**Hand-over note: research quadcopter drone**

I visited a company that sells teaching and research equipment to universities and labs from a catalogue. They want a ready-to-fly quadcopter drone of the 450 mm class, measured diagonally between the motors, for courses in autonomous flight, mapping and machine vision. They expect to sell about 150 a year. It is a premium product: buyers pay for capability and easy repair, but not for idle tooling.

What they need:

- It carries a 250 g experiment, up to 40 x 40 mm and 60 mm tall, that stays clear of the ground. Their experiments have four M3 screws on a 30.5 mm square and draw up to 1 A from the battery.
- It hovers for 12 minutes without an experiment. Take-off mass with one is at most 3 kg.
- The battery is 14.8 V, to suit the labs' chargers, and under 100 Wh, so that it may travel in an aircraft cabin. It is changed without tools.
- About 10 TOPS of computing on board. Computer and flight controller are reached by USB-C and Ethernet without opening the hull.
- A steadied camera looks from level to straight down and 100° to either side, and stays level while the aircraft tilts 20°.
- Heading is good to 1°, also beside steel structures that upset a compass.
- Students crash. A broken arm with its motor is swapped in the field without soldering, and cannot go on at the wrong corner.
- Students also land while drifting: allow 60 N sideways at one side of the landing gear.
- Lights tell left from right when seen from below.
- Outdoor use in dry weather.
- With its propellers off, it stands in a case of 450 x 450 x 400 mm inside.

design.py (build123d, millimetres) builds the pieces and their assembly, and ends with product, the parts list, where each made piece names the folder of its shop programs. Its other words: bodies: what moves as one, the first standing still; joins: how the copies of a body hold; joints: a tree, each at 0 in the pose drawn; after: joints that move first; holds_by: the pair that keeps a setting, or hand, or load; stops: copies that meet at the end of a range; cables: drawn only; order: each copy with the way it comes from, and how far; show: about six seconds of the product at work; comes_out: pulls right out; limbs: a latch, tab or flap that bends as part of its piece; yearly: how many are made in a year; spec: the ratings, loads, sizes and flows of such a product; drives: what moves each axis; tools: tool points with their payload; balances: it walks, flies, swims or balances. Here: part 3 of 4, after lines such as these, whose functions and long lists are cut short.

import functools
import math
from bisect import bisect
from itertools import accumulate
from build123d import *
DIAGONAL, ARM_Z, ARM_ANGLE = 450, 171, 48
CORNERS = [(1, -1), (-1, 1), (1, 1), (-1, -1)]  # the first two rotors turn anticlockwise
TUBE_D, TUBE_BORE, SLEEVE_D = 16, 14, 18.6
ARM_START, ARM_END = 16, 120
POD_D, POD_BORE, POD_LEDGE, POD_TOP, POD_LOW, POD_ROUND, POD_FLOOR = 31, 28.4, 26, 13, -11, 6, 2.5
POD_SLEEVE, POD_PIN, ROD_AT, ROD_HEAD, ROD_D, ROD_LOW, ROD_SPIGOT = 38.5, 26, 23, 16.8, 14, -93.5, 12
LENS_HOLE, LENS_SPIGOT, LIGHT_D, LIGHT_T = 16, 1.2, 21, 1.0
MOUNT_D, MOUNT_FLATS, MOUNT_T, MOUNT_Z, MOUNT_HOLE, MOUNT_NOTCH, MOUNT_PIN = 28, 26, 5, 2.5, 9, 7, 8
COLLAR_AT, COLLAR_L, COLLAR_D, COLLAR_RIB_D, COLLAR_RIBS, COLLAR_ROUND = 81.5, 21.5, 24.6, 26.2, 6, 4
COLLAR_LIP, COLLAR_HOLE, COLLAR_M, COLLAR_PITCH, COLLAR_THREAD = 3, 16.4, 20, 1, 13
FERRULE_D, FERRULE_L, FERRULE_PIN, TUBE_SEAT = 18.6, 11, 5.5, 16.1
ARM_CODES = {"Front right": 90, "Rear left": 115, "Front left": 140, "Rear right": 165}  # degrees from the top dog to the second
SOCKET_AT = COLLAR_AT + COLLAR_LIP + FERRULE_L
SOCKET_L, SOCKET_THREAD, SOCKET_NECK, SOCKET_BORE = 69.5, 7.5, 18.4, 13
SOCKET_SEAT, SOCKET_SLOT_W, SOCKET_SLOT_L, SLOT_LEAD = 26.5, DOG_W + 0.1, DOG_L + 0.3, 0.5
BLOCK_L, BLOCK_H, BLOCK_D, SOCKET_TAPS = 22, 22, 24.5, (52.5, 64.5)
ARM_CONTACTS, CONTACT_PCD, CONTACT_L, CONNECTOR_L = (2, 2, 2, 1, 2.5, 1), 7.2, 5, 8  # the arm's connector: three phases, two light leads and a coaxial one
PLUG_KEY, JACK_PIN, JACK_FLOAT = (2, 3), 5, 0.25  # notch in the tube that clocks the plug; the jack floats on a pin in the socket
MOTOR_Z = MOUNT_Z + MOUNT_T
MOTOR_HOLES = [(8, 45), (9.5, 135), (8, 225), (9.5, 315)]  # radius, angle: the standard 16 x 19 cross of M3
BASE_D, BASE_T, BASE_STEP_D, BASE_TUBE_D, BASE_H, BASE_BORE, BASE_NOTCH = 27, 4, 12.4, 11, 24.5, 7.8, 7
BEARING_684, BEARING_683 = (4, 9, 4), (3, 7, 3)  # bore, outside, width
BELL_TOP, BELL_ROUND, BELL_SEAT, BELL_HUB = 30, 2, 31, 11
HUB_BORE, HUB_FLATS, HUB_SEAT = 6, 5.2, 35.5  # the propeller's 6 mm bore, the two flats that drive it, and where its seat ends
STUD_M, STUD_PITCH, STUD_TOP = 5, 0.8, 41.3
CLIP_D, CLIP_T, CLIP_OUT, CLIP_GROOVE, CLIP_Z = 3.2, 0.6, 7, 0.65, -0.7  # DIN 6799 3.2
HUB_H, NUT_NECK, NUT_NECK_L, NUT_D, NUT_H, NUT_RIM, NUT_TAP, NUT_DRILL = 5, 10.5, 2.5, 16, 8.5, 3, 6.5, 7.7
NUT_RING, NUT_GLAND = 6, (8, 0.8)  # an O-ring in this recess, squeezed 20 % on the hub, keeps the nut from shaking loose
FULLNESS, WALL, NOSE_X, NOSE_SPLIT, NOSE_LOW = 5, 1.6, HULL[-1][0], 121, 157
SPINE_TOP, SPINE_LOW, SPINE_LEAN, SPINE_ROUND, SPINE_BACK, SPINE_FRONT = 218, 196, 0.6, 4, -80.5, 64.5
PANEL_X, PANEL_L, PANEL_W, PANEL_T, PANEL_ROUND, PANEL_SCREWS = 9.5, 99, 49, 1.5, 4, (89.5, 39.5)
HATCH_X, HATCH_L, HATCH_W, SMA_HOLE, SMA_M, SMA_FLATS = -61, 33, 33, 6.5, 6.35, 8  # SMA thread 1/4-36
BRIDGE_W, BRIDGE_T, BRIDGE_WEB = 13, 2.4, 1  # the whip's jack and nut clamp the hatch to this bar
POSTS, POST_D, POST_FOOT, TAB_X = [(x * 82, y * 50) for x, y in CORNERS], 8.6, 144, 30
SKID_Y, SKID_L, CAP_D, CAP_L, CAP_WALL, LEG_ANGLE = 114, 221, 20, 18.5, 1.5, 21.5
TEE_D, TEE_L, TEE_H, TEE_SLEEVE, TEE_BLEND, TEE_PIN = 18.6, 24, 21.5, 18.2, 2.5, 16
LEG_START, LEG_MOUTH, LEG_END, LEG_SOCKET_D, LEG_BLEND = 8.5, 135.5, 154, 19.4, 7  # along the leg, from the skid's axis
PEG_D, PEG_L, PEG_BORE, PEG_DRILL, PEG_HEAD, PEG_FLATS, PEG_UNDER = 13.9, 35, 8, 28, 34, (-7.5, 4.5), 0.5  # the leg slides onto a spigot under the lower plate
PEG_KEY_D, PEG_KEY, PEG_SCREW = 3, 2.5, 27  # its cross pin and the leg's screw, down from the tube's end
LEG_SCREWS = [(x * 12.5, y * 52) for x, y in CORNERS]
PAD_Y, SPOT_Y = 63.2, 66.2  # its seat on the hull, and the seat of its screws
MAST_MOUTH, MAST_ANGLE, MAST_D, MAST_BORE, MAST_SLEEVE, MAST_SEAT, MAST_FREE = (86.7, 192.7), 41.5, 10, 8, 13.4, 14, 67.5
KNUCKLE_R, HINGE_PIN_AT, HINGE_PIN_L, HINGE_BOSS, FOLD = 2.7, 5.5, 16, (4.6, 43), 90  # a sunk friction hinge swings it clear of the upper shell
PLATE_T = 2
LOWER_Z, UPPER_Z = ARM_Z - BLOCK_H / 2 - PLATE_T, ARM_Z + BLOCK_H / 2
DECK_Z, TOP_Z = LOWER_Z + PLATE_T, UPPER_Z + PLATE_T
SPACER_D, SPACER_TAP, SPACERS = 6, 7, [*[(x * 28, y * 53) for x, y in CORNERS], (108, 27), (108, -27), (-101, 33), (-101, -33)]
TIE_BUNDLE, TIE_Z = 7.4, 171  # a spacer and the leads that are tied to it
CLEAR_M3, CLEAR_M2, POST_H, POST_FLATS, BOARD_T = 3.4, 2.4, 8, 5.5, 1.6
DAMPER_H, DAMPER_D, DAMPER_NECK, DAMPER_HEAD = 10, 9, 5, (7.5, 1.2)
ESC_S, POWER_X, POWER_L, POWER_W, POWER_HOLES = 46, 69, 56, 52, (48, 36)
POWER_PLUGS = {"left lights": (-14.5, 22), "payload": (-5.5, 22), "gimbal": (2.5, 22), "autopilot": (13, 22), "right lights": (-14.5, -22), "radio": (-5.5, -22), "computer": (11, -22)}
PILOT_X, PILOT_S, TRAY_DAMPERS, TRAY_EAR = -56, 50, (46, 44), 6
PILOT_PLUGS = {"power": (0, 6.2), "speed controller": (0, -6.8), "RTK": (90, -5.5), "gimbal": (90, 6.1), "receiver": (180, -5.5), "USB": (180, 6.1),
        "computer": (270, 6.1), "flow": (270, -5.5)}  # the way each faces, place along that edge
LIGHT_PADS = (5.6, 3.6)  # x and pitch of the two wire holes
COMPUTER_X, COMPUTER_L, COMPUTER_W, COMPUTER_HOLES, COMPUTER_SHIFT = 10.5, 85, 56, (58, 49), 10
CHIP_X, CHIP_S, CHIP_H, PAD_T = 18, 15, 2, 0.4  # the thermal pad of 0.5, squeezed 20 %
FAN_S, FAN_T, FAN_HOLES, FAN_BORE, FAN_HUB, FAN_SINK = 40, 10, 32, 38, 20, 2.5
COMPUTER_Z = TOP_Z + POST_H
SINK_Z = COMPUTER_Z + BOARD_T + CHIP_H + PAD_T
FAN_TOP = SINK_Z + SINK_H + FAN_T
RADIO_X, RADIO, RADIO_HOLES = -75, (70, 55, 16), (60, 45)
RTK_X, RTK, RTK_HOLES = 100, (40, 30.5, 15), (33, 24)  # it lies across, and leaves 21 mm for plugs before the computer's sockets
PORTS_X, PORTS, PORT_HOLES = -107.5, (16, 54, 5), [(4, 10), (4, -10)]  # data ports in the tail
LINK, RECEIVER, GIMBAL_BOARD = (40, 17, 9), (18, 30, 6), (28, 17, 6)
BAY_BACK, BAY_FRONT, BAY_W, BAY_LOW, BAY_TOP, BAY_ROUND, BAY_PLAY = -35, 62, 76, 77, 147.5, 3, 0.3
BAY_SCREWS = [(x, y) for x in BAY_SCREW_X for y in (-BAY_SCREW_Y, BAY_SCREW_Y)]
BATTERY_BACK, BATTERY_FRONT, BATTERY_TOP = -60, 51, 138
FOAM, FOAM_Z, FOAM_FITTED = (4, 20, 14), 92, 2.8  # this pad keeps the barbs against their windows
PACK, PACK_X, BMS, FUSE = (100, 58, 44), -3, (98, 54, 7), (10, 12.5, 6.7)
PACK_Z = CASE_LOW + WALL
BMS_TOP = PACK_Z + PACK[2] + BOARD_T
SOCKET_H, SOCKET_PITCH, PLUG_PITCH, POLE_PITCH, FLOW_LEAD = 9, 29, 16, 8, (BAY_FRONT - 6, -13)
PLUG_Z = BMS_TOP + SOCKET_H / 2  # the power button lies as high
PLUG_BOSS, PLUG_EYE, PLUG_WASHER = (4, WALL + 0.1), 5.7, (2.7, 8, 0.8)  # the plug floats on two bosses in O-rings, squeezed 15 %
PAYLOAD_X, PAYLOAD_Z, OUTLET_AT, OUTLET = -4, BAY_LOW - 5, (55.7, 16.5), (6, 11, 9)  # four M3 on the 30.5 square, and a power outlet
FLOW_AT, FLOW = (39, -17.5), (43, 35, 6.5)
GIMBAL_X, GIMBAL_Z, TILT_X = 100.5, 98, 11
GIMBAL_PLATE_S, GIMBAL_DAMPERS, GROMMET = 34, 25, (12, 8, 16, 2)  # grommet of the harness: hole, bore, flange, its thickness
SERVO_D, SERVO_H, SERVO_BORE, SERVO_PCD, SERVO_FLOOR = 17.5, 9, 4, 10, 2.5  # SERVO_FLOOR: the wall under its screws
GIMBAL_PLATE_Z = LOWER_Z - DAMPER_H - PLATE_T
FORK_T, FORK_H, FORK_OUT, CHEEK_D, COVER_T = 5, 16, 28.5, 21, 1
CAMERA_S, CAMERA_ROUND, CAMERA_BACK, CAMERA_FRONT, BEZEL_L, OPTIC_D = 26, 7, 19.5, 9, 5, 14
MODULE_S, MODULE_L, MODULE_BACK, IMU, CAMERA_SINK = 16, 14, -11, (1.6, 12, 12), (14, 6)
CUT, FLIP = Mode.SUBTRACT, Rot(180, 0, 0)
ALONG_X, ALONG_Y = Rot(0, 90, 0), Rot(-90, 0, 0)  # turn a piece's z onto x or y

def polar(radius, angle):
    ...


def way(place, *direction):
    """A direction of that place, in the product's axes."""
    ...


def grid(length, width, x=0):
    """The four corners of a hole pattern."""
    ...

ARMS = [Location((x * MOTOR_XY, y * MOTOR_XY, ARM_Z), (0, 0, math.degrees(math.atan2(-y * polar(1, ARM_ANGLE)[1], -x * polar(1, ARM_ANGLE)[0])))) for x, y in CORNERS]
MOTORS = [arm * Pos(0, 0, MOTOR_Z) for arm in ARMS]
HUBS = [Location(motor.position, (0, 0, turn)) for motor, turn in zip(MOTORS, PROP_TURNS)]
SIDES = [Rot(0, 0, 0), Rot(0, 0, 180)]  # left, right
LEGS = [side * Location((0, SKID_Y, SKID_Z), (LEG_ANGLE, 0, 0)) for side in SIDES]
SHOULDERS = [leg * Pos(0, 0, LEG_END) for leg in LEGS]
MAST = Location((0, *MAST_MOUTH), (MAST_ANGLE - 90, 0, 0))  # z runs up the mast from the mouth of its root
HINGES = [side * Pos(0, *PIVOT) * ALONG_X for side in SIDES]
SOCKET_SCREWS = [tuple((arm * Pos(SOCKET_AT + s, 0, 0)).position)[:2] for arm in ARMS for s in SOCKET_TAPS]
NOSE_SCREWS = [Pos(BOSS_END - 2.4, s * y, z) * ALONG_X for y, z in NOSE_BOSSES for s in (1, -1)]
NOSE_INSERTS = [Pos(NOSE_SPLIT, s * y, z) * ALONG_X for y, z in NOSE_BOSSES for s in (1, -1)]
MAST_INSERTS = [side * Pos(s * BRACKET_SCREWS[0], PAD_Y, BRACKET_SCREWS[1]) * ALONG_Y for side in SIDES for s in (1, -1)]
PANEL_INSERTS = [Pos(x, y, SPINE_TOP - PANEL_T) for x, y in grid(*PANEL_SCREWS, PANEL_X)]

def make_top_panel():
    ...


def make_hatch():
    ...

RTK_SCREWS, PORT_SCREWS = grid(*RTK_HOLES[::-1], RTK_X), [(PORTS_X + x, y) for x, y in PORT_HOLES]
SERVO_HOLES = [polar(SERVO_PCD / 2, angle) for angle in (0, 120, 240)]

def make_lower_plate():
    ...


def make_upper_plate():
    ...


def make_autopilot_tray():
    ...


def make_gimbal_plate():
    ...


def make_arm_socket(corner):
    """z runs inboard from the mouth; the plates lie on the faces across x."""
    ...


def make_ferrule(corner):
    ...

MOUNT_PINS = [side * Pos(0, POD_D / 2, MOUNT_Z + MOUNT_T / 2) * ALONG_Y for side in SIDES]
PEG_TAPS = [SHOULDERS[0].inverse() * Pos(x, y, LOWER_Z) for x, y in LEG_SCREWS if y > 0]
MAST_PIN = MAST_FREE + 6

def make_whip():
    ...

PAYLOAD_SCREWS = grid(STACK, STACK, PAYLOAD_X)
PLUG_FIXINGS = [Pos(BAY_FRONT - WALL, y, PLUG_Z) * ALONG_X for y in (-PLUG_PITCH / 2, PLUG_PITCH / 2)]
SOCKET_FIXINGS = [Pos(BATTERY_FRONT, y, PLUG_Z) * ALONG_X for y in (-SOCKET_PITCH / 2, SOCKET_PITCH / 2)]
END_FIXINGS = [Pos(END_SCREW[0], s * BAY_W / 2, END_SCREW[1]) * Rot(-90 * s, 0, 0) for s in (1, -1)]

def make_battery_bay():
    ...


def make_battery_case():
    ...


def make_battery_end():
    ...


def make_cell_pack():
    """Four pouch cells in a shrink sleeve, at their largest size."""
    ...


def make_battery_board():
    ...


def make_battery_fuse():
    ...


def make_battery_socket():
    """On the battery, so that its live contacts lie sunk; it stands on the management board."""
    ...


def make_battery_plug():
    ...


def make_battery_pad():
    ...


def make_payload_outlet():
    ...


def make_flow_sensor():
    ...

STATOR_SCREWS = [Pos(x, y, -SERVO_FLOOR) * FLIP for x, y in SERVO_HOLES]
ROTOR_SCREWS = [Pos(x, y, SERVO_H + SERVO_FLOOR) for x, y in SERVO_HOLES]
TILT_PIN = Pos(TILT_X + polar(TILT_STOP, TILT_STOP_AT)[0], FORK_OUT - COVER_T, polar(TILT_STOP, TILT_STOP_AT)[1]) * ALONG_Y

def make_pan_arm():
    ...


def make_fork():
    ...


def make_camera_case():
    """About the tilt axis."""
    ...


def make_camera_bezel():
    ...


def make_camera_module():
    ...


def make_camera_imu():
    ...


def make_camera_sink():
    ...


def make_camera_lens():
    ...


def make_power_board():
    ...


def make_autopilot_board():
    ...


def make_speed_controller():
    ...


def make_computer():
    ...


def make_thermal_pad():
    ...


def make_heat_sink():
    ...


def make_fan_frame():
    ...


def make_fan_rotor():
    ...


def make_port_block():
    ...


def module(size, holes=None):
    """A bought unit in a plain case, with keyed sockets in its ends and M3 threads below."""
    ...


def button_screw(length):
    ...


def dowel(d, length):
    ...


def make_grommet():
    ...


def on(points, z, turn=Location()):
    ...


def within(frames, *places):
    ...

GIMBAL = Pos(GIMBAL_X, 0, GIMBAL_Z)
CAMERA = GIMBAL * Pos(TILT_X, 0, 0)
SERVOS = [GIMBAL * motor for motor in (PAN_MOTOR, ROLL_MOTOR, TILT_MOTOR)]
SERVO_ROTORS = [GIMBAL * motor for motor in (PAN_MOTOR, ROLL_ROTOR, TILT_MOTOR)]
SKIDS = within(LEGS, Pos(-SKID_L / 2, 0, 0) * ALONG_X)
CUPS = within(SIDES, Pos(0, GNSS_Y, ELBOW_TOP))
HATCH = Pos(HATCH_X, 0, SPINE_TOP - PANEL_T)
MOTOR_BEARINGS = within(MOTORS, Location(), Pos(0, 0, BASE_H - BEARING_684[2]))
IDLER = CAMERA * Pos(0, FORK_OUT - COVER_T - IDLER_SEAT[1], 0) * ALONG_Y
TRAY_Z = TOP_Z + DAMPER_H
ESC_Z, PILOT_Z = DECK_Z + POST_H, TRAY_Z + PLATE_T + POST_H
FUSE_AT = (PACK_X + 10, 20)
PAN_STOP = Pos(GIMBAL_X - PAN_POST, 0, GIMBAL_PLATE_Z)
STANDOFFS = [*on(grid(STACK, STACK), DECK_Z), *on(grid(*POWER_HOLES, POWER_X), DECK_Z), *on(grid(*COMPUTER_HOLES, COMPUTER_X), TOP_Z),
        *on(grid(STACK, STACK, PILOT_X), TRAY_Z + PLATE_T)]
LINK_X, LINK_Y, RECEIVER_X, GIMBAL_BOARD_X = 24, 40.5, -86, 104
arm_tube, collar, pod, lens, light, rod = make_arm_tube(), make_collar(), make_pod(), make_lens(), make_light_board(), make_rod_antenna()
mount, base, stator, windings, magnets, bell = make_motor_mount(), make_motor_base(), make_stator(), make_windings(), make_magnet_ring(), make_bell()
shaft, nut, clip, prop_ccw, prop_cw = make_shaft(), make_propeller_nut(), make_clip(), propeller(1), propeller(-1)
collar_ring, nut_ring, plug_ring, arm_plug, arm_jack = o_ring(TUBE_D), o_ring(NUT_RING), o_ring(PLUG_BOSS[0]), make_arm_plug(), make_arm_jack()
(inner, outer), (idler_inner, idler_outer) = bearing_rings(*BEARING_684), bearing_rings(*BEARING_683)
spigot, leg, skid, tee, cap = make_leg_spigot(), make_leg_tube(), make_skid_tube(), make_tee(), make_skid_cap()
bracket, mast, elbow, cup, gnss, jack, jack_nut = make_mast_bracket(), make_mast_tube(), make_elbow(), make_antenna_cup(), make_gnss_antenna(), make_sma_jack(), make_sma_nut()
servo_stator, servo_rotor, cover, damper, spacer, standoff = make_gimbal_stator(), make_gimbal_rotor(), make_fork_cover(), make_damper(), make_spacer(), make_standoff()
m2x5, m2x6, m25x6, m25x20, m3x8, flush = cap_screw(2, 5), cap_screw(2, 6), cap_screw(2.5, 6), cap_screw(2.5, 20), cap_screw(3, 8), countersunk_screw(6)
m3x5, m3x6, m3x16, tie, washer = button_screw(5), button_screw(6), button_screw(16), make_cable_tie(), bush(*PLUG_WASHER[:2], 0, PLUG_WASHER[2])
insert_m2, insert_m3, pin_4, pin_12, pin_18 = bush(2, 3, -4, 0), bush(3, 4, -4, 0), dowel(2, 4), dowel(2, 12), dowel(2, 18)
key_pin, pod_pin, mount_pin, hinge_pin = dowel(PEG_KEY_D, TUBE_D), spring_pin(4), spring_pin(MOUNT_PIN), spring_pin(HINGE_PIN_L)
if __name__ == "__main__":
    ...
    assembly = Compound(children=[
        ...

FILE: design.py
        Pos(PANEL_X, 0, SPINE_TOP - PANEL_T) * make_top_panel(),  # Top panel-1
        HATCH * make_hatch(),  # Hatch-1
        HATCH * Pos(0, 0, PANEL_T) * make_whip(),  # Whip antenna-1
        *[place * insert_m3 for place in on(POSTS, ARM_Z, FLIP)],  # Shell insert
        *[place * m3x8 for place in on(POSTS, ARM_Z - 3, FLIP)],  # Shell screw, thread lock
        *[place * insert_m2 for place in NOSE_INSERTS],  # Nose insert
        *[place * m2x6 for place in NOSE_SCREWS],  # Nose screw, thread lock
        *[place * insert_m2 for place in PANEL_INSERTS],  # Panel insert
        *[place * Pos(0, 0, PANEL_T - 0.05) * flush for place in PANEL_INSERTS],  # Panel screw, thread lock
        Pos(0, 0, LOWER_Z) * make_lower_plate(),  # Lower plate-1
        Pos(0, 0, UPPER_Z) * make_upper_plate(),  # Upper plate-1
        *[place * spacer for place in on(SPACERS, DECK_Z)],  # Spacer
        *[Pos(x, y, TIE_Z) * SIDES[y < 0] * Pos(0, (SPACER_D - TIE_BUNDLE) / 2, 0) * tie for x, y in SPACERS[:4]],  # Cable tie
        Pos(GIMBAL_X, 0, LOWER_Z) * make_grommet(),  # Harness grommet-1
        ARMS[0] * Pos(SOCKET_AT, 0, 0) * ALONG_X * make_arm_socket("Front right"),  # Front right arm socket-1
        ARMS[1] * Pos(SOCKET_AT, 0, 0) * ALONG_X * make_arm_socket("Rear left"),  # Rear left arm socket-1
        ARMS[2] * Pos(SOCKET_AT, 0, 0) * ALONG_X * make_arm_socket("Front left"),  # Front left arm socket-1
        ARMS[3] * Pos(SOCKET_AT, 0, 0) * ALONG_X * make_arm_socket("Rear right"),  # Rear right arm socket-1
        *[place * m3x6 for place in on(SOCKET_SCREWS + SPACERS, LOWER_Z, FLIP) + on(SOCKET_SCREWS + SPACERS, TOP_Z)],  # Frame screw, thread lock
        *[place * spigot for place in SHOULDERS],  # Leg spigot
        *[place * Pos(-TUBE_D / 2, 0, -PEG_KEY) * ALONG_X * key_pin for place in SHOULDERS],  # Spigot pin
        *[place * button_screw(8) for place in on(LEG_SCREWS, DECK_Z)],  # Spigot screw, thread lock
        *[place * Pos(TUBE_D / 2, 0, -PEG_SCREW) * ALONG_X * m3x5 for place in SHOULDERS],  # Leg screw, thread lock
        *[arm * Pos(ARM_START, 0, 0) * ALONG_X * arm_tube for arm in ARMS],  # Arm tube
        ARMS[0] * Pos(COLLAR_AT + COLLAR_LIP, 0, 0) * ALONG_X * make_ferrule("Front right"),  # Front right ferrule-1
        ARMS[1] * Pos(COLLAR_AT + COLLAR_LIP, 0, 0) * ALONG_X * make_ferrule("Rear left"),  # Rear left ferrule-1
        ARMS[2] * Pos(COLLAR_AT + COLLAR_LIP, 0, 0) * ALONG_X * make_ferrule("Front left"),  # Front left ferrule-1
        ARMS[3] * Pos(COLLAR_AT + COLLAR_LIP, 0, 0) * ALONG_X * make_ferrule("Rear right"),  # Rear right ferrule-1
        *[arm * Pos(COLLAR_AT + COLLAR_LIP + FERRULE_PIN, 0, FERRULE_D / 2 - 4.1) * pin_4 for arm in ARMS],  # Ferrule pin
        *[arm * Pos(COLLAR_AT, 0, 0) * ALONG_X * collar for arm in ARMS],  # Arm collar
        *[arm * Pos(COLLAR_AT + COLLAR_LIP / 2, 0, 0) * ALONG_X * collar_ring for arm in ARMS],  # Collar O-ring
        *[arm * Pos(ARM_END, 0, 0) * ALONG_X * arm_plug for arm in ARMS],  # Arm plug
        *[arm * Pos(SOCKET_AT + SOCKET_SEAT, 0, 0) * ALONG_X * arm_jack for arm in ARMS],  # Arm jack
        *[arm * Pos(SOCKET_AT + SOCKET_SEAT + JACK_PIN, 0, SOCKET_NECK / 2 - 4.1) * pin_4 for arm in ARMS],  # Jack pin
        *[arm * pod for arm in ARMS],  # Motor pod
        *[arm * Pos(POD_PIN, 0, SLEEVE_D / 2 - 4.3) * pod_pin for arm in ARMS],  # Pod pin
        *[arm * Pos(0, 0, POD_LOW) * lens for arm in (ARMS[1], ARMS[2])],  # Red lens
        *[arm * Pos(0, 0, POD_LOW) * lens for arm in (ARMS[0], ARMS[3])],  # Green lens
        *[arm * Pos(0, 0, POD_LOW + POD_FLOOR + LIGHT_T) * FLIP * light for arm in ARMS],  # Light board
        *[arm * Pos(ROD_AT, 0, POD_LOW - 0.5) * rod for arm in ARMS],  # Rod antenna
        *[arm * Pos(0, 0, MOUNT_Z) * mount for arm in ARMS],  # Motor mount
        *[place * Pos(0, 0, -0.1 - MOUNT_PIN) * mount_pin for place in within(ARMS, *MOUNT_PINS)],  # Mount pin
        *[place * m3x8 for place in within(ARMS, *on([polar(*hole) for hole in MOTOR_HOLES], MOUNT_Z, FLIP))],  # Motor screw, thread lock
        *[motor * base for motor in MOTORS],  # Motor base
        *[motor * stator for motor in MOTORS],  # Motor stator
        *[motor * windings for motor in MOTORS],  # Motor windings
        *[motor * magnets for motor in MOTORS],  # Magnet ring
        *[motor * bell for motor in MOTORS],  # Motor bell
        *[hub * shaft for hub in HUBS[:2]],  # Right-hand shaft
        *[hub * shaft for hub in HUBS[2:]],  # Left-hand shaft
        *[place * inner for place in MOTOR_BEARINGS],  # Motor bearing inner ring
        *[place * outer for place in MOTOR_BEARINGS],  # Motor bearing outer ring
        *[motor * Pos(0, 0, CLIP_Z) * clip for motor in MOTORS],  # Shaft clip
        *[hub * Pos(0, 0, BELL_SEAT) * prop_ccw for hub in HUBS[:2]],  # Propeller CCW
        *[hub * Pos(0, 0, BELL_SEAT) * prop_cw for hub in HUBS[2:]],  # Propeller CW
        *[motor * Pos(0, 0, BELL_SEAT + HUB_H) * nut for motor in MOTORS[:2]],  # Right-hand nut
        *[motor * Pos(0, 0, BELL_SEAT + HUB_H) * nut for motor in MOTORS[2:]],  # Left-hand nut
        *[motor * Pos(0, 0, BELL_SEAT + HUB_H + NUT_GLAND[1] / 2) * nut_ring for motor in MOTORS],  # Nut O-ring
        *[place * Pos(0, 0, LEG_START) * leg for place in LEGS],  # Leg tube
        *[place * tee for place in LEGS],  # T-joint
        *[place * skid for place in SKIDS],  # Skid tube
        *[place * pin_18 for place in within(LEGS, Pos(0, -9, 0) * ALONG_Y, Pos(0, -9, TEE_PIN) * ALONG_Y)],  # T-joint pin
        *[place * cap for place in within(SKIDS, Location(), Pos(0, 0, SKID_L) * FLIP)],  # Skid cap
        *[side * bracket for side in SIDES],  # Mast bracket
        *[place * insert_m2 for place in MAST_INSERTS],  # Bracket insert
        *[place * Pos(0, 0, SPOT_Y - PAD_Y) * m2x6 for place in MAST_INSERTS],  # Bracket screw, thread lock
        *[place * Pos(0, 0, HINGE_PIN_AT) * hinge_pin for place in within(HINGES, Location(), FLIP)],  # Hinge pin
        *[side * MAST * Pos(0, 0, -MAST_SEAT) * mast for side in SIDES],  # Mast tube
        *[side * elbow for side in SIDES],  # Mast elbow

        *[side * MAST * Pos(-6, 0, MAST_PIN) * ALONG_X * pin_12 for side in SIDES],  # Elbow pin
        *[place * cup for place in CUPS],  # Antenna cup
        *[place * Pos(0, 0, PANEL_T) * gnss for place in CUPS],  # GNSS antenna
        *[place * jack for place in (*CUPS, HATCH * Pos(0, 0, -BRIDGE_WEB))],  # SMA jack
        *[place * Pos(0, 0, PANEL_T) * jack_nut for place in (*CUPS, HATCH)],  # SMA nut
        Location() * make_battery_bay(),  # Battery bay-1
        *[place * insert_m3 for place in on(BAY_SCREWS, BAY_TOP)],  # Bay insert
        *[place * m3x16 for place in on(BAY_SCREWS, DECK_Z)],  # Bay screw, thread lock
        Pos(BAY_FRONT - WALL, 0, PLUG_Z) * make_battery_plug(),  # Battery plug-1
        *[place * Pos(0, 0, WALL / 2) * plug_ring for place in PLUG_FIXINGS],  # Plug O-ring
        *[place * Pos(0, 0, PLUG_BOSS[1]) * washer for place in PLUG_FIXINGS],  # Plug washer
        *[place * Pos(0, 0, PLUG_BOSS[1] + PLUG_WASHER[2]) * m25x6 for place in PLUG_FIXINGS],  # Plug screw, thread lock
        *[place * m2x5 for place in SOCKET_FIXINGS],  # Connector screw, thread lock
        Pos(BATTERY_FRONT + FOAM_FITTED, 0, FOAM_Z) * make_battery_pad(),  # Battery pad-1
        *[place * insert_m3 for place in on(PAYLOAD_SCREWS, PAYLOAD_Z, FLIP)],  # Payload insert
        Pos(*OUTLET_AT, BAY_LOW) * make_payload_outlet(),  # Payload outlet-1
        Pos(*FLOW_AT, BAY_LOW) * make_flow_sensor(),  # Flow sensor-1
        Location() * make_battery_case(),  # Battery case-1
        Location() * make_battery_end(),  # Battery end-1
        *[place * Pos(0, 0, -WALL - BAY_PLAY) * insert_m2 for place in END_FIXINGS],  # Battery insert
        *[place * Pos(0, 0, -0.05) * flush for place in END_FIXINGS],  # Battery screw, thread lock
        Pos(PACK_X, 0, PACK_Z) * make_cell_pack(),  # Battery cells-1
        Pos(0, 0, PACK_Z + PACK[2]) * make_battery_board(),  # Battery management board-1
        Pos(*FUSE_AT, BMS_TOP) * make_battery_fuse(),  # Battery fuse-1
        Pos(BATTERY_FRONT, 0, PLUG_Z) * make_battery_socket(),  # Battery socket-1
        *[place * damper for place in on(grid(GIMBAL_DAMPERS, GIMBAL_DAMPERS, GIMBAL_X), LOWER_Z - DAMPER_H) + on(grid(*TRAY_DAMPERS, PILOT_X), TOP_Z)],  # Damper
        Pos(GIMBAL_X, 0, GIMBAL_PLATE_Z) * make_gimbal_plate(),  # Gimbal plate-1
        PAN_STOP * FLIP * standoff,  # Pan stop-1
        PAN_STOP * Pos(0, 0, PLATE_T) * m3x5,  # Stop screw, thread lock-1
        *[place * servo_stator for place in SERVOS],  # Gimbal motor stator
        *[place * servo_rotor for place in SERVO_ROTORS],  # Gimbal motor rotor
        *[place * m2x5 for place in on([(GIMBAL_X + x, y) for x, y in SERVO_HOLES], GIMBAL_PLATE_Z + PLATE_T) + within(SERVOS[1:], *STATOR_SCREWS)],  # Gimbal stator screw, thread lock
        *[place * m2x5 for place in within(SERVO_ROTORS, *ROTOR_SCREWS)],  # Gimbal rotor screw, thread lock
        GIMBAL * make_pan_arm(),  # Pan arm-1
        GIMBAL * make_fork(),  # Camera fork-1
        *[GIMBAL * Rot(turn, 0, 0) * Pos(0, FORK_OUT - COVER_T, 0) * cover for turn in (0, 180)],  # Fork cover
        IDLER * idler_inner,  # Idler bearing inner ring-1
        IDLER * idler_outer,  # Idler bearing outer ring-1
        IDLER * Pos(0, 0, BEARING_683[2] - 12) * dowel(BEARING_683[0], 12),  # Idler pin-1
        GIMBAL * TILT_PIN * Pos(0, 0, -8) * dowel(2, 8),  # Tilt stop-1
        CAMERA * make_camera_case(),  # Camera case-1
        CAMERA * Pos(CAMERA_FRONT, 0, 0) * make_camera_bezel(),  # Camera bezel-1
        CAMERA * make_camera_module(),  # Camera module-1
        CAMERA * Pos(MODULE_BACK, 0, 0) * make_camera_imu(),  # Camera IMU-1
        CAMERA * Pos(MODULE_BACK + MODULE_L / 2, 0, -MODULE_S / 2) * make_camera_sink(),  # Camera heat sink-1
        CAMERA * Pos(CAMERA_FRONT + 2, 0, 0) * ALONG_X * make_camera_lens(),  # Camera lens-1
        *[place * standoff for place in STANDOFFS],  # Standoff
        *[place * Pos(0, 0, -PLATE_T) * FLIP * m3x5 for place in STANDOFFS],  # Standoff screw, thread lock
        *[place * Pos(0, 0, POST_H + BOARD_T) * m3x5 for place in STANDOFFS],  # Board screw, thread lock
        Pos(0, 0, ESC_Z) * make_speed_controller(),  # Speed controller-1
        Pos(POWER_X, 0, ESC_Z) * make_power_board(),  # Power board-1
        Pos(PILOT_X, 0, TRAY_Z) * make_autopilot_tray(),  # Autopilot tray-1
        Pos(PILOT_X, 0, PILOT_Z) * make_autopilot_board(),  # Autopilot board-1
        Pos(COMPUTER_X, 0, COMPUTER_Z) * make_computer(),  # Computer-1
        Pos(CHIP_X, 0, SINK_Z - PAD_T) * make_thermal_pad(),  # Thermal pad-1
        Pos(CHIP_X, 0, SINK_Z) * Rot(0, 0, 90) * make_heat_sink(),  # Heat sink-1
        Pos(CHIP_X, 0, FAN_TOP) * FLIP * make_fan_frame(),  # Fan frame-1
        Pos(CHIP_X, 0, FAN_TOP) * FLIP * make_fan_rotor(),  # Fan impeller-1
        *[place * m25x20 for place in on(grid(FAN_HOLES, FAN_HOLES, CHIP_X), FAN_TOP - FAN_SINK)],  # Fan screw, thread lock
        Pos(RADIO_X, 0, DECK_Z) * module(RADIO, RADIO_HOLES),  # Video radio-1
        Pos(RTK_X, 0, TOP_Z) * Rot(0, 0, 90) * module(RTK, RTK_HOLES),  # RTK receiver-1
        Pos(PORTS_X, 0, TOP_Z) * make_port_block(),  # Port block-1
        *[place * m3x6 for place in on(grid(*RADIO_HOLES, RADIO_X), LOWER_Z, FLIP) + on(RTK_SCREWS + PORT_SCREWS, UPPER_Z, FLIP)],  # Module screw, thread lock
        Pos(LINK_X, LINK_Y, TOP_Z) * module(LINK),  # Ethernet switch-1
        Pos(LINK_X, -LINK_Y, TOP_Z) * module(LINK),  # Mobile modem-1
        Pos(RECEIVER_X, 0, TOP_Z) * module(RECEIVER),  # Control receiver-1
        Pos(GIMBAL_BOARD_X, 0, UPPER_Z) * FLIP * module(GIMBAL_BOARD),  # Gimbal controller-1
    ])


# ---------------------------------------------------------------- product
LOCKED = ", thread lock"  # every screw is bought with a nylon locking patch


def run(name, first, last):
    return [f"{name}-{n}" for n in range(first, last + 1)]


def screws(name, first, last=None):
    return run(f"{name} screw{LOCKED}", first, last or first)


def xyz(place, *offset):
    return [round(v, 3) for v in (place * Pos(*offset)).position] if offset else [round(v, 3) for v in place.position]


def thread(male, d, pitch, start, end):
    return {"male": male, "d": d, "pitch": pitch, "from": list(start), "to": list(end)}


def tapped(d, pitch, points, low, high):
    return [thread(False, d, pitch, (x, y, low), (x, y, high)) for x, y in points]


def made(folder, material, finish, *threads):
    return {"folder": folder, "material": material, "finish": finish, **({"threads": list(threads)} if threads else {})}


def bought(name, material, finish, grams, *threads):
    return {"bought": name, "material": material, "finish": finish, "grams": grams, **({"threads": list(threads)} if threads else {})}


def tube(d, bore, length):
    return bought(f"roll-wrapped twill carbon fibre tube {d} x {bore}, {length:g} long", "carbon fibre", CARBON, round(math.pi / 4 * (d * d - bore * bore) * length * 1.55e-3, 1))


def standard(name, *pieces, finish=None):
    return {piece: {"bought": name, **({"finish": finish} if finish else {})} for piece in pieces}


SHELL, CARBON, BLACK, GLOSS, ANODISED = "#38383a plastic", "#2b2c2e plastic", "#161617 plastic", "#1d1d1f plastic", "#2c2c2e anodised"
AL, AL7, LAMINATE = "aluminium 6061-T6", "aluminium 7075-T6", "phenolic laminate"
MOTOR = "brushless outrunner motor 2216, 900 KV, 17 A, balanced, 16 x 19 base, M5 stud, in right- and left-hand pairs"
SERVO = "brushless gimbal motor 17.5 x 9, hollow shaft, two ball bearings, magnetic encoder, 0.004 N m rated, 0.01 N m peak"
CAMERA_UNIT, FAN, CONNECTOR = "camera module 4K with lens, 5 V 1.5 W", "axial fan 40 x 40 x 10, 5 V, 11 m3/h", "two-pole battery connector 90 A, 120 A peak"
HYBRID = "round hybrid connector 13 mm, 3 x 25 A, 2 x 1 A, one coaxial contact"
# Stud and nut have a left-hand thread on the two clockwise rotors, and are cut so; these entries give size and pitch only
STUD = thread(True, STUD_M, STUD_PITCH, (0, 0, STUD_TOP), (0, 0, HUB_SEAT))
NUT = thread(False, STUD_M, STUD_PITCH, (0, 0, NUT_GLAND[1]), (0, 0, NUT_TAP))
ARM_SOCKETS, FERRULES = ([f"{corner} {piece}" for corner in ARM_CODES] for piece in ("arm socket", "ferrule"))
SMA = lambda male, low, high: thread(male, SMA_M, 0.706, (0, 0, low), (0, 0, high))

PIECES = {
    **{name: made(name.lower().replace(" ", "_").replace("-", "_"), "PA12", SHELL) for name in (
        "Lower shell", "Upper shell", "Nose", "Motor pod", "Mast bracket", "Mast elbow", "Antenna cup", "Battery bay", "Battery case", "Battery end")},
    **{name: made(name.lower().replace(" ", "_"), "PA12", GLOSS) for name in ("Pan arm", "Camera fork", "Fork cover", "Camera case", "Camera bezel")},
    **{name: made(name.lower().replace(" ", "_"), LAMINATE, CARBON) for name in ("Lower plate", "Upper plate", "Autopilot tray", "Gimbal plate")},
    **{name: made(name.lower().replace(" ", "_"), "FR4", "green plastic") for name in ("Power board", "Autopilot board", "Light board")},
    "Red lens": made("lens", "acrylic", "#e8a09a plastic"),
    "Green lens": made("lens", "acrylic", "#8fd49a plastic"),
    "Top panel": made("top_panel", "aluminium 5052-H32", "#48484a anodised"),
    "Hatch": made("hatch", "aluminium 5052-H32", "#48484a anodised"),
    "Heat sink": made("heat_sink", "aluminium 6063-T6", ANODISED),
    "Spacer": made("spacer", AL, ANODISED, *tapped(3, 0.5, [(0, 0)], 0, SPACER_TAP), *tapped(3, 0.5, [(0, 0)], BLOCK_H, BLOCK_H - SPACER_TAP)),
    **{name: made(name.lower().replace(" ", "_"), AL, ANODISED, thread(True, COLLAR_M, COLLAR_PITCH, (0, 0, 0), (0, 0, SOCKET_THREAD)),
                  *[thread(False, 3, 0.5, (s * BLOCK_H / 2, 0, z), (s * SOCKET_BORE / 2, 0, z)) for z in SOCKET_TAPS for s in (1, -1)]) for name in ARM_SOCKETS},
    **{name: made(name.lower().replace(" ", "_"), AL, ANODISED) for name in FERRULES},
    "T-joint": made("t_joint", AL, "#38383a anodised"),
    "Leg spigot": made("leg_spigot", AL, ANODISED, thread(False, 3, 0.5, (PEG_D / 2, 0, -PEG_SCREW), (PEG_BORE / 2, 0, -PEG_SCREW)),
                       *[thread(False, 3, 0.5, xyz(tap), xyz(tap, 0, 0, -6)) for tap in PEG_TAPS]),
    "Arm collar": made("arm_collar", AL, "#38383a anodised", thread(False, COLLAR_M, COLLAR_PITCH, (0, 0, COLLAR_L), (0, 0, COLLAR_L - COLLAR_THREAD))),
    "Motor mount": made("motor_mount", AL, ANODISED),
    "Right-hand nut": made("right_hand_nut", AL7, "#48484a anodised", NUT),
    "Left-hand nut": made("left_hand_nut", AL7, "#48484a anodised", NUT),
    "Motor base": bought(MOTOR, "aluminium", ANODISED, 6.3, *tapped(3, 0.5, [polar(*hole) for hole in MOTOR_HOLES], 0, BASE_T)),
    "Motor stator": bought(MOTOR, "electrical steel", "#4a5a48 paint", 18),
    "Motor windings": bought(MOTOR, "copper", "copper", 12),
    "Magnet ring": bought(MOTOR, "steel and neodymium magnets", "#77777a paint", 23),
    "Motor bell": bought(MOTOR, "aluminium", "#6a6a6c anodised", 3.5),
    **{name: bought(MOTOR, "stainless steel", "stainless steel", 6, STUD) for name in ("Right-hand shaft", "Left-hand shaft")},
    "Motor bearing inner ring": bought(MOTOR, "steel", "steel", 0.4),
    "Motor bearing outer ring": bought(MOTOR, "steel", "steel", 0.6),
    "Shaft clip": bought(MOTOR, "spring steel", "blackened steel", 0.1),
    "Propeller CCW": bought("propeller 10 x 4.5 inch, anticlockwise, bore 6 with two flats", "PA6-GF30", "#3c3c3e plastic", 12),
    "Propeller CW": bought("propeller 10 x 4.5 inch, clockwise, bore 6 with two flats", "PA6-GF30", "#3c3c3e plastic", 12),
    "Arm tube": tube(TUBE_D, TUBE_BORE, ARM_END - ARM_START),
    "Leg tube": tube(TUBE_D, TUBE_BORE, LEG_END - LEG_START),
    "Skid tube": tube(TUBE_D, TUBE_BORE, SKID_L),
    "Mast tube": tube(MAST_D, MAST_BORE, 2 * MAST_SEAT + MAST_FREE),
    "Skid cap": bought("rubber end cap for 16 mm tube", "rubber", "black rubber", 2.8),
    "Damper": bought("silicone ball damper 9 x 10 for 5 mm holes", "silicone", "#58b8c8 rubber", 0.7),
    "Rod antenna": bought("rod antenna 2.4 GHz with coaxial lead", "ABS", BLACK, 7),
    "GNSS antenna": bought("helical GNSS antenna, SMA plug", "ABS", "#303032 plastic", 17, SMA(False, 2.2, 8)),
    "Whip antenna": bought("whip antenna 4G, SMA plug", "TPE", GLOSS, 6, SMA(False, 2.2, 8)),
    "SMA jack": bought("SMA bulkhead jack with coaxial lead", "brass", "gold", 3, SMA(True, 8.5, 0)),
    "SMA nut": bought("SMA nut 1/4-36", "brass", "gold", 0.4, SMA(False, 0, 1.8)),
    "Gimbal motor stator": bought(SERVO, "aluminium, steel and copper", GLOSS, 4, *tapped(2, 0.4, SERVO_HOLES, 0, 4)),
    "Gimbal motor rotor": bought(SERVO, "aluminium and steel", GLOSS, 4, *tapped(2, 0.4, SERVO_HOLES, SERVO_H, SERVO_H - 3.1)),
    "Camera module": bought(CAMERA_UNIT, "FR4 and ABS", BLACK, 8),
    "Camera lens": bought(CAMERA_UNIT, "glass", "#8a3070 plastic", 0.5),  # coated glass
    "Camera IMU": bought("gimbal IMU board 12 x 12, three-axis gyro and accelerometer, 5 V 0.05 W", "FR4", "#1c2f4a plastic", 0.5),
    "Camera heat sink": bought("finned heat sink 14 x 14 x 6 with thermal adhesive", "aluminium", ANODISED, 1.6),
    "Gimbal controller": bought("three-axis gimbal controller with motor drivers, IMU input and video encoder, 11 to 17 V 4 W", "FR4", BLACK, 6),
    "Speed controller": bought("four-channel brushless speed controller 4 x 40 A, 4S, 30.5 mm holes, with buffer capacitor", "FR4", "#1c2f4a plastic", 20),
    "Computer": bought("AI computer board 10 TOPS, 85 x 56, 5 V 12 W", "FR4", "#1f5a34 plastic", 50,
            *tapped(2.5, 0.45, grid(FAN_HOLES, FAN_HOLES, CHIP_X - COMPUTER_X), BOARD_T + CHIP_H + PAD_T, 0)),
    "Thermal pad": bought("thermal pad 15 x 15 x 0.5", "silicone", "#8fa8c8 rubber", 0.3),
    "Fan frame": bought(FAN, "pbt, glass-filled", "black plastic", 8.5),
    "Fan impeller": bought(FAN, "pbt, glass-filled", "dark grey plastic", 5.5),
    "Video radio": bought("video and data radio 2.4 GHz, 70 x 55 x 16, 11 to 17 V 6 W", "aluminium", "#55585e anodised", 100, *tapped(3, 0.5, grid(*RADIO_HOLES), 0, 6)),
    "RTK receiver": bought("dual-antenna RTK receiver 40 x 30.5 x 15, 5 V 1 W", "aluminium", "#7a2a24 anodised", 22.8, *tapped(3, 0.5, grid(*RTK_HOLES), 0, 6)),
    "Ethernet switch": bought("Ethernet switch module 100 Mbit/s, 5 V 0.5 W", "FR4", "#1c2f4a plastic", 8),
    "Mobile modem": bought("4G modem module, USB, 5 V 2 W", "FR4", "#1c2f4a plastic", 12),
    "Port block": bought("port extension, two USB-C and one ix Ethernet, with flat leads", "FR4 and ABS", BLACK, 7, *tapped(3, 0.5, PORT_HOLES, 0, PORTS[2])),
    "Payload outlet": bought("two-pole panel socket 5 A, keyed, with lead", "PA6 and brass", BLACK, 1),
    "Control receiver": bought("radio control receiver 2.4 GHz with two antenna inputs and buzzer, 5 V 0.3 W", "ABS", BLACK, 5),
    "Flow sensor": bought("optical flow and range sensor module, 5 V 0.5 W", "ABS", SHELL, 12),
    "Battery cells": bought("lithium-polymer battery pack 4S, 14.8 V 6 Ah, 89 Wh, 25 C (150 A), 100 x 58 x 44", "pouch cells", "#3f8f5a plastic", 530),
    "Battery management board": bought("battery protection and gauge board 4S 120 A with thermistor and power switch", "FR4", "#1f5a34 plastic", 28),
    "Battery fuse": bought("fuse 125 A 32 V, solder terminals, 12.5 x 10 x 6.7", "ceramic and copper", BLACK, 2),
    "Battery socket": bought(CONNECTOR + ", socket", "PA6 and brass", "#d8b020 plastic", 6, *[thread(False, 2, 0.4, (-WALL, y, 0),
            (-WALL - 5, y, 0)) for y in (-SOCKET_PITCH / 2, SOCKET_PITCH / 2)]),
    "Battery plug": bought(CONNECTOR + ", plug", "PA6 and brass", "#d8b020 plastic", 6, *[thread(False, 2.5, 0.45, (PLUG_BOSS[1], y, 0),
            (-5, y, 0)) for y in (-PLUG_PITCH / 2, PLUG_PITCH / 2)]),
    "Plug washer": bought("wide washer DIN 9021 M2.5, 8 x 0.8", "steel", "blackened steel", 0.3),
    "Battery pad": bought("self-adhesive foam pad 20 x 14 x 4", "foam", "black rubber", 0.2),
    "Arm plug": bought(HYBRID + ", plug", "PBT and brass", BLACK, 2.5),
    "Arm jack": bought(HYBRID + ", socket", "PBT and brass", BLACK, 2),
    **{name: bought("aluminium threaded post M3, 8 long, 5.5 across flats", "aluminium", "aluminium", 0.4, *tapped(3, 0.5, [(0, 0)], 0, 4), *tapped(3, 0.5, [(0, 0)], POST_H, 4))
       for name in ("Standoff", "Pan stop")},
    **{name: bought("countersunk screw M2x6, head 3.8", "steel", "blackened steel", 0.2, thread(True, 2, 0.4, (0, 0, -1), (0, 0, -6))) for name in ("Panel screw" + LOCKED,
            "Battery screw" + LOCKED)},
    **standard("BEARING 683", "Idler bearing inner ring", "Idler bearing outer ring"),
    **standard("INSERT M3x4", "Shell insert", "Bay insert", "Payload insert"),
    **standard("INSERT M2x4", "Nose insert", "Panel insert", "Bracket insert", "Battery insert"),
    **standard("ORING 16x1", "Collar O-ring"),
    **standard("ORING 6x1", "Nut O-ring"),
    **standard("ORING 4x1", "Plug O-ring"),
    "Hinge pin": bought("slotted spring pin ISO 8752 2 x 16, heavy duty", "spring steel", "blackened steel", 0.25),
    "Mount pin": bought("slotted spring pin ISO 8752 2 x 8, heavy duty", "spring steel", "blackened steel", 0.12),
    "Pod pin": bought("slotted spring pin ISO 8752 2 x 4, heavy duty", "spring steel", "blackened steel", 0.06),
    "Harness grommet": {**bought("rubber grommet for a 12 mm hole, 12 x 8, 2 mm panel", "rubber", "black rubber", 0.95), "flexible": True},
    "Cable tie": {**bought("cable tie 2.5 x 100, nylon, 80 N", "pa66", "black plastic", 0.3), "flexible": True},
    **{piece: {"bought": name, "finish": "blackened steel"} for name, pieces in {
        "ISO4762 M2x5": ["Connector screw" + LOCKED, "Gimbal stator screw" + LOCKED, "Gimbal rotor screw" + LOCKED], "ISO4762 M2x6": ["Nose screw" + LOCKED, "Bracket screw" + LOCKED],
        "ISO4762 M2.5x6": ["Plug screw" + LOCKED], "ISO4762 M2.5x20": ["Fan screw" + LOCKED], "ISO4762 M3x8": ["Shell screw" + LOCKED, "Motor screw" + LOCKED],
        "ISO7380 M3x5": ["Standoff screw" + LOCKED, "Board screw" + LOCKED, "Leg screw" + LOCKED, "Stop screw" + LOCKED],
        "ISO7380 M3x6": ["Frame screw" + LOCKED, "Module screw" + LOCKED], "ISO7380 M3x8": ["Spigot screw" + LOCKED], "ISO7380 M3x16": ["Bay screw" + LOCKED],
        "ISO2338 2x4": ["Ferrule pin", "Jack pin"], "ISO2338 2x8": ["Tilt stop"], "ISO2338 2x12": ["Elbow pin"], "ISO2338 2x18": ["T-joint pin"],
        "ISO2338 3x12": ["Idler pin"], "ISO2338 3x16": ["Spigot pin"]}.items() for piece in pieces},
}

ROTORS, MASTS = ["front right rotor", "rear left rotor", "front left rotor", "rear right rotor"], ["left mast", "right mast"]
MAST_LOCKS, UNSCREWED = [f"{mast} screw {k}" for mast in MASTS for k in (1, 2)], 16 * 360
SHAFTS, NUTS = run("Right-hand shaft", 1, 2) + run("Left-hand shaft", 1, 2), run("Right-hand nut", 1, 2) + run("Left-hand nut", 1, 2)
PROPS, LENSES = run("Propeller CCW", 1, 2) + run("Propeller CW", 1, 2), ["Green lens-1", "Red lens-1", "Red lens-2", "Green lens-2"]
# Each arm unplugs when its collar is unscrewed; here the arms count as part of the frame
BODIES = {
    "frame": ["Lower shell-1"],
    **{name: [SHAFTS[k], NUTS[k], PROPS[k], *[f"{piece}-{k + 1}" for piece in ("Motor bell", "Magnet ring", "Shaft clip", "Nut O-ring")],
            *run("Motor bearing inner ring", 2 * k + 1, 2 * k + 2)] for k, name in enumerate(ROTORS)},
    **{name: [f"{piece}-{k + 1}" for piece in ("Mast bracket", "Mast tube", "Mast elbow", "Elbow pin", "Antenna cup", "GNSS antenna", "SMA jack", "SMA nut")] for k,
            name in enumerate(MASTS)},
    **{name: [copy] for name, copy in zip(MAST_LOCKS, screws("Bracket", 1, 4))},
    "pan arm": ["Pan arm-1", "Gimbal motor rotor-1", "Gimbal motor stator-2", *screws("Gimbal rotor", 1, 3), *screws("Gimbal stator", 4, 6)],
    "fork": ["Camera fork-1", "Gimbal motor rotor-2", "Gimbal motor stator-3", "Idler bearing outer ring-1", "Tilt stop-1", *run("Fork cover", 1, 2), *screws("Gimbal rotor", 4, 6),
            *screws("Gimbal stator", 7, 9)],
    "camera": ["Camera case-1", "Camera bezel-1", "Camera module-1", "Camera lens-1", "Gimbal motor rotor-3", "Idler pin-1", "Idler bearing inner ring-1",
            "Camera IMU-1", "Camera heat sink-1", *screws("Gimbal rotor", 7, 9)],
    "battery": ["Battery case-1", "Battery end-1", "Battery cells-1", "Battery management board-1", "Battery fuse-1", "Battery socket-1", *run("Battery insert", 1, 2),
            *screws("Battery", 1, 2), *screws("Connector", 1, 2)],
    "fan": ["Fan impeller-1"],
}

INSERTS = [("Shell insert", 4, "Upper shell-1"), ("Nose insert", 4, "Upper shell-1"), ("Panel insert", 4, "Upper shell-1"), ("Bracket insert", 4, "Upper shell-1"),
           ("Bay insert", 4, "Battery bay-1"), ("Payload insert", 4, "Battery bay-1"), ("Battery insert", 2, "Battery case-1")]
JOINS = [
    *[[insert, host, "press"] for name, count, host in INSERTS for insert in run(name, 1, count)],  # knurled, and pressed in hot
    *[[f"{a}-{k}", f"{b}-{k}", "glue"] for k in range(1, 5) for a, b in (
        ("Arm tube", "Motor pod"), ("Arm plug", "Arm tube"), ("Rod antenna", "Motor pod"), ("Light board", "Motor pod"))],
    *[[a, b, "glue"] for k in range(4) for a, b in (
        (LENSES[k], f"Motor pod-{k + 1}"), (f"{FERRULES[k]}-1", f"Arm tube-{k + 1}"), (f"Ferrule pin-{k + 1}", f"{FERRULES[k]}-1"), (f"Jack pin-{k + 1}", f"{ARM_SOCKETS[k]}-1"))],
    *[[f"Mount pin-{k + 1}", f"{host}-{k // 2 + 1}", "press"] for k in range(8) for host in ("Motor mount", "Motor pod")],
    *[[f"Pod pin-{k}", f"Motor pod-{k}", "press"] for k in range(1, 5)],
    *[[f"{a}-{k}", f"{b}-{k}", "glue"] for k in (1, 2) for a, b in (
        ("Leg tube", "T-joint"), ("Skid tube", "T-joint"), ("Mast tube", "Mast bracket"), ("Mast tube", "Mast elbow"), ("Elbow pin", "Mast elbow"), ("Antenna cup", "Mast elbow"),
        ("Spigot pin", "Leg spigot"))],
    *[join for k in range(4) for join in ([f"T-joint pin-{k + 1}", f"T-joint-{k // 2 + 1}", "glue"], [f"Skid cap-{k + 1}", f"Skid tube-{k // 2 + 1}", "press"])],
    *[[f"Cable tie-{k}", f"Spacer-{k}", "tie"] for k in range(1, 5)], ["Harness grommet-1", "Lower plate-1", "snap"],
    *[[pin, "Lower shell-1", "press"] for pin in run("Hinge pin", 1, 4)],
    *[[damper, plate, "snap"] for damper in run("Damper", 1, 4) for plate in ("Lower plate-1", "Gimbal plate-1")],
    *[[damper, plate, "snap"] for damper in run("Damper", 5, 8) for plate in ("Upper plate-1", "Autopilot tray-1")],
    ["Idler bearing outer ring-1", "Camera fork-1", "glue"], ["Idler bearing inner ring-1", "Idler pin-1", "press"], ["Idler pin-1", "Camera case-1", "glue"],
    ["Camera bezel-1", "Camera case-1", "glue"], ["Camera module-1", "Camera bezel-1", "glue"],
    ["Camera IMU-1", "Camera module-1", "glue"], ["Camera heat sink-1", "Camera module-1", "glue"], ["Tilt stop-1", "Camera fork-1", "glue"],
    ["Camera lens-1", "Camera module-1", "glue"],  # it comes fitted in the bought module
    ["Battery cells-1", "Battery case-1", "glue"], *[[piece, "Battery management board-1", "solder"] for piece in ("Battery fuse-1", "Battery socket-1")],
    # These stick on double-sided tape, which peels off for a change and is drawn without thickness
    *[[unit, "Upper plate-1", "glue"] for unit in ("Ethernet switch-1", "Mobile modem-1", "Control receiver-1", "Gimbal controller-1")],
    *[[cover, "Camera fork-1", "glue"] for cover in run("Fork cover", 1, 2)],
    *[[piece, "Battery bay-1", "glue"] for piece in ("Flow sensor-1", "Battery pad-1", "Payload outlet-1")], ["Battery management board-1", "Battery cells-1", "glue"],
    ["Thermal pad-1", "Computer-1", "glue"],  # only tacky; the heat sink clamps it
]


def put(what, direction=None, travel=30):
    what = [what] if isinstance(what, str) else what
    return {"put": what, "from": list(direction), "travel": travel} if direction else {"put": what}


def group(name, *steps):
    return {"group": name, "steps": list(steps)}


ABOVE, BELOW, AHEAD, BEHIND, LEFT, RIGHT = (0, 0, 1), (0, 0, -1), (1, 0, 0), (-1, 0, 0), (0, 1, 0), (0, -1, 0)


def socket_group(k):
    return group(f"socket {k + 1}", put(f"{ARM_SOCKETS[k]}-1"), put(f"Arm jack-{k + 1}", way(ARMS[k], *BEHIND), 45), put(f"Jack pin-{k + 1}", ABOVE))


def arm_steps(k):
    n, inboard, outboard, across = k + 1, way(ARMS[k], *AHEAD), way(ARMS[k], *BEHIND), way(ARMS[k], *LEFT)
    motor = [SHAFTS[k], *[f"{piece}-{n}" for piece in ("Motor base", "Motor stator", "Motor windings", "Magnet ring", "Motor bell", "Shaft clip")],
             *run("Motor bearing inner ring", 2 * k + 1, 2 * k + 2), *run("Motor bearing outer ring", 2 * k + 1, 2 * k + 2)]
    return [
        group(f"motor {n}", put(f"Motor mount-{n}"), put(motor, ABOVE), put(screws("Motor", 4 * k + 1, 4 * k + 4), BELOW)),
        group(f"collar {n}", put(f"Arm collar-{n}"), put(f"Collar O-ring-{n}", inboard)),
        group(f"pod {n}", put(f"Motor pod-{n}"), put(f"Light board-{n}", ABOVE), put(LENSES[k], BELOW)),
        group(f"arm {n}", put(f"Arm tube-{n}"), put(f"{FERRULES[k]}-1", inboard, 45), put(f"Ferrule pin-{n}", ABOVE), put(f"Arm plug-{n}", inboard), put(f"@collar {n}", outboard, 95),
              put(f"@pod {n}", outboard), put(f"Pod pin-{n}", ABOVE), put(f"Rod antenna-{n}", BELOW), put(f"@motor {n}", ABOVE),
              put(f"Mount pin-{2 * k + 1}", across), put(f"Mount pin-{2 * k + 2}", [-v for v in across])),
        put(f"@arm {n}", outboard, 60), group(f"nut {n}", put(NUTS[k]), put(f"Nut O-ring-{n}", BELOW))]


def spigot_steps(k):
    return [group(f"spigot {k + 1}", put(f"Leg spigot-{k + 1}"), put(f"Spigot pin-{k + 1}", AHEAD)), put(f"@spigot {k + 1}", way(LEGS[k], *ABOVE), 55)]


def leg_steps(k):
    n, leg, ahead = k + 1, LEGS[k], way(SIDES[k], *AHEAD)
    return [
        group(f"skid {n}", put(f"T-joint-{n}"), put(f"Skid tube-{n}", ahead, 130), put(f"Leg tube-{n}", way(leg, *ABOVE)), put(run("T-joint pin", 2 * k + 1, 2 * k + 2), way(leg, *LEFT)),
              put(f"Skid cap-{2 * k + 1}", [-v for v in ahead]), put(f"Skid cap-{2 * k + 2}", ahead)),
        put(f"@skid {n}", way(leg, *BELOW), 45), put(screws("Leg", n), ahead)]


def mast_steps(k):
    n, mast, out, ahead = k + 1, SIDES[k] * MAST, way(SIDES[k], *LEFT), way(SIDES[k], *AHEAD)
    return [
        group(f"cup {n}", put(f"Antenna cup-{n}"), put(f"SMA jack-{n}", BELOW), put(f"SMA nut-{n}", ABOVE)),
        group(f"mast {n}", put(f"Mast bracket-{n}"), put(f"Mast tube-{n}", way(mast, *ABOVE)), put(f"Mast elbow-{n}", way(mast, *ABOVE)), put(f"Elbow pin-{n}", ahead),
              put(f"@cup {n}", ABOVE), put(f"GNSS antenna-{n}", ABOVE)),
        put(f"@mast {n}", out),
        *[{"put": [f"Hinge pin-{2 * k + i}"], "path": [way(SIDES[k], s * (HINGE_PIN_L + 0.5), 0, 0), way(SIDES[k], 0, -3.5, 0), [0, 0, 40]]} for i, s in ((1, 1), (2, -1))]]


ORDER = [
    put("Lower shell-1"), *spigot_steps(0), *spigot_steps(1), *[socket_group(k) for k in range(4)],
    group("lower frame", put("Lower plate-1"), put("Harness grommet-1", ABOVE), *[put(f"@socket {n}", ABOVE) for n in range(1, 5)],
          put(run("Spacer", 1, 8) + run("Standoff", 1, 8) + ["Video radio-1"], ABOVE), put(screws("Frame", 1, 16) + screws("Standoff", 1, 8) + screws("Module", 1, 4), BELOW)),
    put("@lower frame", ABOVE, 50), put(screws("Spigot", 1, 4), ABOVE),
    group("pan motor", put("Gimbal plate-1"), put(["Gimbal motor stator-1", "Gimbal motor rotor-1"], BELOW), put(screws("Gimbal stator", 1, 3), ABOVE),
          put("Pan stop-1", BELOW), put(screws("Stop", 1), ABOVE), put(run("Damper", 1, 4), ABOVE)),
    group("gimbal arm", put("Pan arm-1"), put(["Gimbal motor stator-2", "Gimbal motor rotor-2"], BELOW), put(screws("Gimbal stator", 4, 6), BEHIND),
          put("Camera fork-1", BELOW), put(screws("Gimbal rotor", 4, 6), AHEAD, 40)),
    group("optics", put("Camera bezel-1"), put(["Camera module-1", "Camera lens-1"], BEHIND), put("Camera IMU-1", BEHIND)),
    group("camera", put("Camera case-1"), put(["Gimbal motor stator-3", "Gimbal motor rotor-3"], RIGHT), put(screws("Gimbal rotor", 7, 9), LEFT, 45), put("@optics", AHEAD),
          put("Camera heat sink-1", BELOW)),
    # The idler's pin is pressed into its bearing on the bench, flush on a flat anvil under the inner ring; the two then slide into fork and camera, and are bonded there.
    group("idler", put(["Idler bearing inner ring-1", "Idler bearing outer ring-1"]), put("Idler pin-1", RIGHT)),
    group("gimbal", put("@pan motor"), put("@gimbal arm", BELOW), put(screws("Gimbal rotor", 1, 3), BELOW, 60), put("@camera", BELOW, 40), put(screws("Gimbal stator", 7, 9), RIGHT),
          put("@idler", LEFT), put("Tilt stop-1", LEFT), put("Fork cover-1", LEFT), put("Fork cover-2", RIGHT)),
    put("@gimbal", BELOW, 40),
    group("bay", put("Battery bay-1"), put(run("Bay insert", 1, 4), ABOVE), put(run("Payload insert", 1, 4), BELOW), put("Battery pad-1", BEHIND, 110), put("Battery plug-1", BEHIND, 110),
          put(run("Plug O-ring", 1, 2), AHEAD), put(run("Plug washer", 1, 2), AHEAD), put(screws("Plug", 1, 2), AHEAD), put(["Flow sensor-1", "Payload outlet-1"], BELOW)),
    put("@bay", BELOW, 80), put(screws("Bay", 1, 4), ABOVE),
    put(["Speed controller-1", "Power board-1"], ABOVE), put(screws("Board", 1, 8), ABOVE), *mast_steps(0), *mast_steps(1), {"put": run("Cable tie", 1, 4), "in_place": "tied"},
    group("autopilot", put("Autopilot tray-1"), put(run("Standoff", 13, 16), ABOVE), put(screws("Standoff", 13, 16), BELOW), put(run("Damper", 5, 8), BELOW),
          put("Autopilot board-1", ABOVE), put(screws("Board", 13, 16), ABOVE)),
    group("upper frame", put("Upper plate-1"), put(run("Standoff", 9, 12) + ["RTK receiver-1", "Ethernet switch-1", "Mobile modem-1", "Control receiver-1", "Port block-1"], ABOVE),
          put(screws("Standoff", 9, 12) + screws("Module", 5, 10), BELOW), put("Gimbal controller-1", BELOW), put("@autopilot", ABOVE), put("Computer-1", ABOVE),
          put(screws("Board", 9, 12), ABOVE), put("Thermal pad-1", ABOVE), put("Heat sink-1", ABOVE), put(["Fan frame-1", "Fan impeller-1"], ABOVE), put(screws("Fan", 1, 4), ABOVE)),
    put("@upper frame", ABOVE), put(screws("Frame", 17, 32), ABOVE), *leg_steps(0), *leg_steps(1),
    group("upper shell", put("Upper shell-1"), put(run("Shell insert", 1, 4), BELOW), put(run("Nose insert", 1, 4), AHEAD), put(run("Panel insert", 1, 4), ABOVE),
          put(run("Bracket insert", 1, 2), LEFT), put(run("Bracket insert", 3, 4), RIGHT), put("SMA jack-3", BELOW), put("Hatch-1", ABOVE), put("SMA nut-3", ABOVE)),
    put("@upper shell", ABOVE, 60), put(screws("Shell", 1, 4), BELOW, 40), put(screws("Bracket", 1, 2), LEFT), put(screws("Bracket", 3, 4), RIGHT), put("Nose-1", AHEAD),
    put(screws("Nose", 1, 4), AHEAD), put("Top panel-1", ABOVE), put(screws("Panel", 1, 4), ABOVE), put("Whip antenna-1", ABOVE),
    *[step for k in range(4) for step in arm_steps(k)],
    group("cells", put("Battery cells-1"), put("Battery management board-1", ABOVE), put(["Battery fuse-1", "Battery socket-1"], ABOVE)),

    group("battery", put("Battery case-1"), put("Battery insert-1", LEFT), put("Battery insert-2", RIGHT), put("@cells", BEHIND, 120), put(screws("Connector", 1, 2), AHEAD),
          put("Battery end-1", BEHIND), put(screws("Battery", 1), LEFT), put(screws("Battery", 2), RIGHT)),
    put("@battery", BEHIND, 110), put(PROPS, ABOVE), *[put(f"@nut {n}", ABOVE) for n in range(1, 5)],
]


def lead(d, finish, *route, body="frame"):
    """A cable along straight runs, with its corners bent to a little over three diameters. A body's name in the route holds for the points after it."""
    stops = []
    for item in route:
        if isinstance(item, str):
            body = item
        else:
            stops.append((body, Vector(*item)))
    runs = [(b[1] - a[1]).normalized() for a, b in zip(stops, stops[1:])]
    through = [(*stops[0], runs[0])]
    for (owner, corner), before, after in zip(stops[1:], runs, runs[1:]):
        reach = 3.15 * d * math.tan(math.radians(before.get_angle(after)) / 2)
        through += [(owner, corner - before * reach, before), (owner, corner + after * reach, after)] if reach > 0.2 else [(owner, corner, after)]
    through.append((*stops[-1], runs[-1]))
    return {"d": d, "finish": finish + " rubber", "through": [[owner, [round(v, 2) for v in p], [round(v, 4) for v in heading]] for owner, p, heading in through]}


def outlet(name):
    x, y = POWER_PLUGS[name]
    return POWER_X + x, y


def socket_of(name, out=0):
    """The mouth of one of the autopilot's sockets, or a point so far in front of it."""
    facing, along = PILOT_PLUGS[name]
    (x, y), (u, v) = polar(PILOT_S / 2 + out, facing), polar(along, facing + 90)
    return PILOT_X + x + u, y + v


def plugged(name, z):
    """Up from a height, and into that socket."""
    return (*socket_of(name, 6), z), (*socket_of(name, 6), PLUGGED), (*socket_of(name), PLUGGED)


def arm_leads(k):
    """Each lead ends on the arm's plug, and goes on from the jack in the arm's socket."""
    arm, (x, y), inner_end = ARMS[k], CORNERS[k], SOCKET_AT + SOCKET_L
    leads = []

    def through_the_arm(d, colour, across, up, start, rest):
        leads.append(lead(d, colour, *start, xyz(arm, ARM_END - CONNECTOR_L, across, up)))
        leads.append(lead(d, colour, xyz(arm, SOCKET_AT + SOCKET_SEAT + CONNECTOR_L, across, up), *rest))

    for step, colour in zip((-2.1, 0, 2.1), ("red", "yellow", "black")):
        turn = xyz(arm, inner_end + 5, 0, 1 + step)
        through_the_arm(2, colour, 0, 1 + step, [xyz(arm, 10.3 + step, 0, MOTOR_Z + 5.4), xyz(arm, 10.3 + step, 0, 1 + step)],
                [turn, (x * 4.5, *turn[1:]), (x * 4.5, y * (ESC_S / 2 - 0.5), turn[2])])
    to_radio = [(28, y * 26, 166), (RADIO_X + RADIO[0] / 2 - 0.5, y * 26.5, 166)]
    to_receiver = [(-34, y * 30, 166), (-34, y * 22, 178), (-52, y * 11, 179), (-66, y * 11, 179), (-68, y * 11, 187), (RECEIVER_X + RECEIVER[0] / 2, y * 11, 187)]
    through_the_arm(1.1, "black", 0, -5, [xyz(arm, ROD_AT, 0, POD_LOW - 9), xyz(arm, ROD_AT, 0, -5)], [xyz(arm, inner_end + 6, 0, -5), *(to_radio if x > 0 else to_receiver)])
    light = [xyz(arm, LIGHT_PADS[0], LIGHT_PADS[1] / 2, POD_LOW + POD_FLOOR + LIGHT_T), xyz(arm, LIGHT_PADS[0], 3, -3)]
    ties = [] if x > 0 else [(-TIED[0], y * 38, 177), *[(u, y * TIED[1], z) for u, z in ((-TIED[0], 177), (-TIED[0], 162.6), (TIED[0] + 0.6, 162.6), (TIED[0] + 0.6, 178.5))]]
    plug = outlet("left lights" if y > 0 else "right lights")
    through_the_arm(1.2, "white", 3, -3, light, [xyz(arm, inner_end + 4, 3, -3), *ties, (40, y * 22, 178.5), (*plug, 178.5), (*plug, PLUG_TOP)])
    return leads
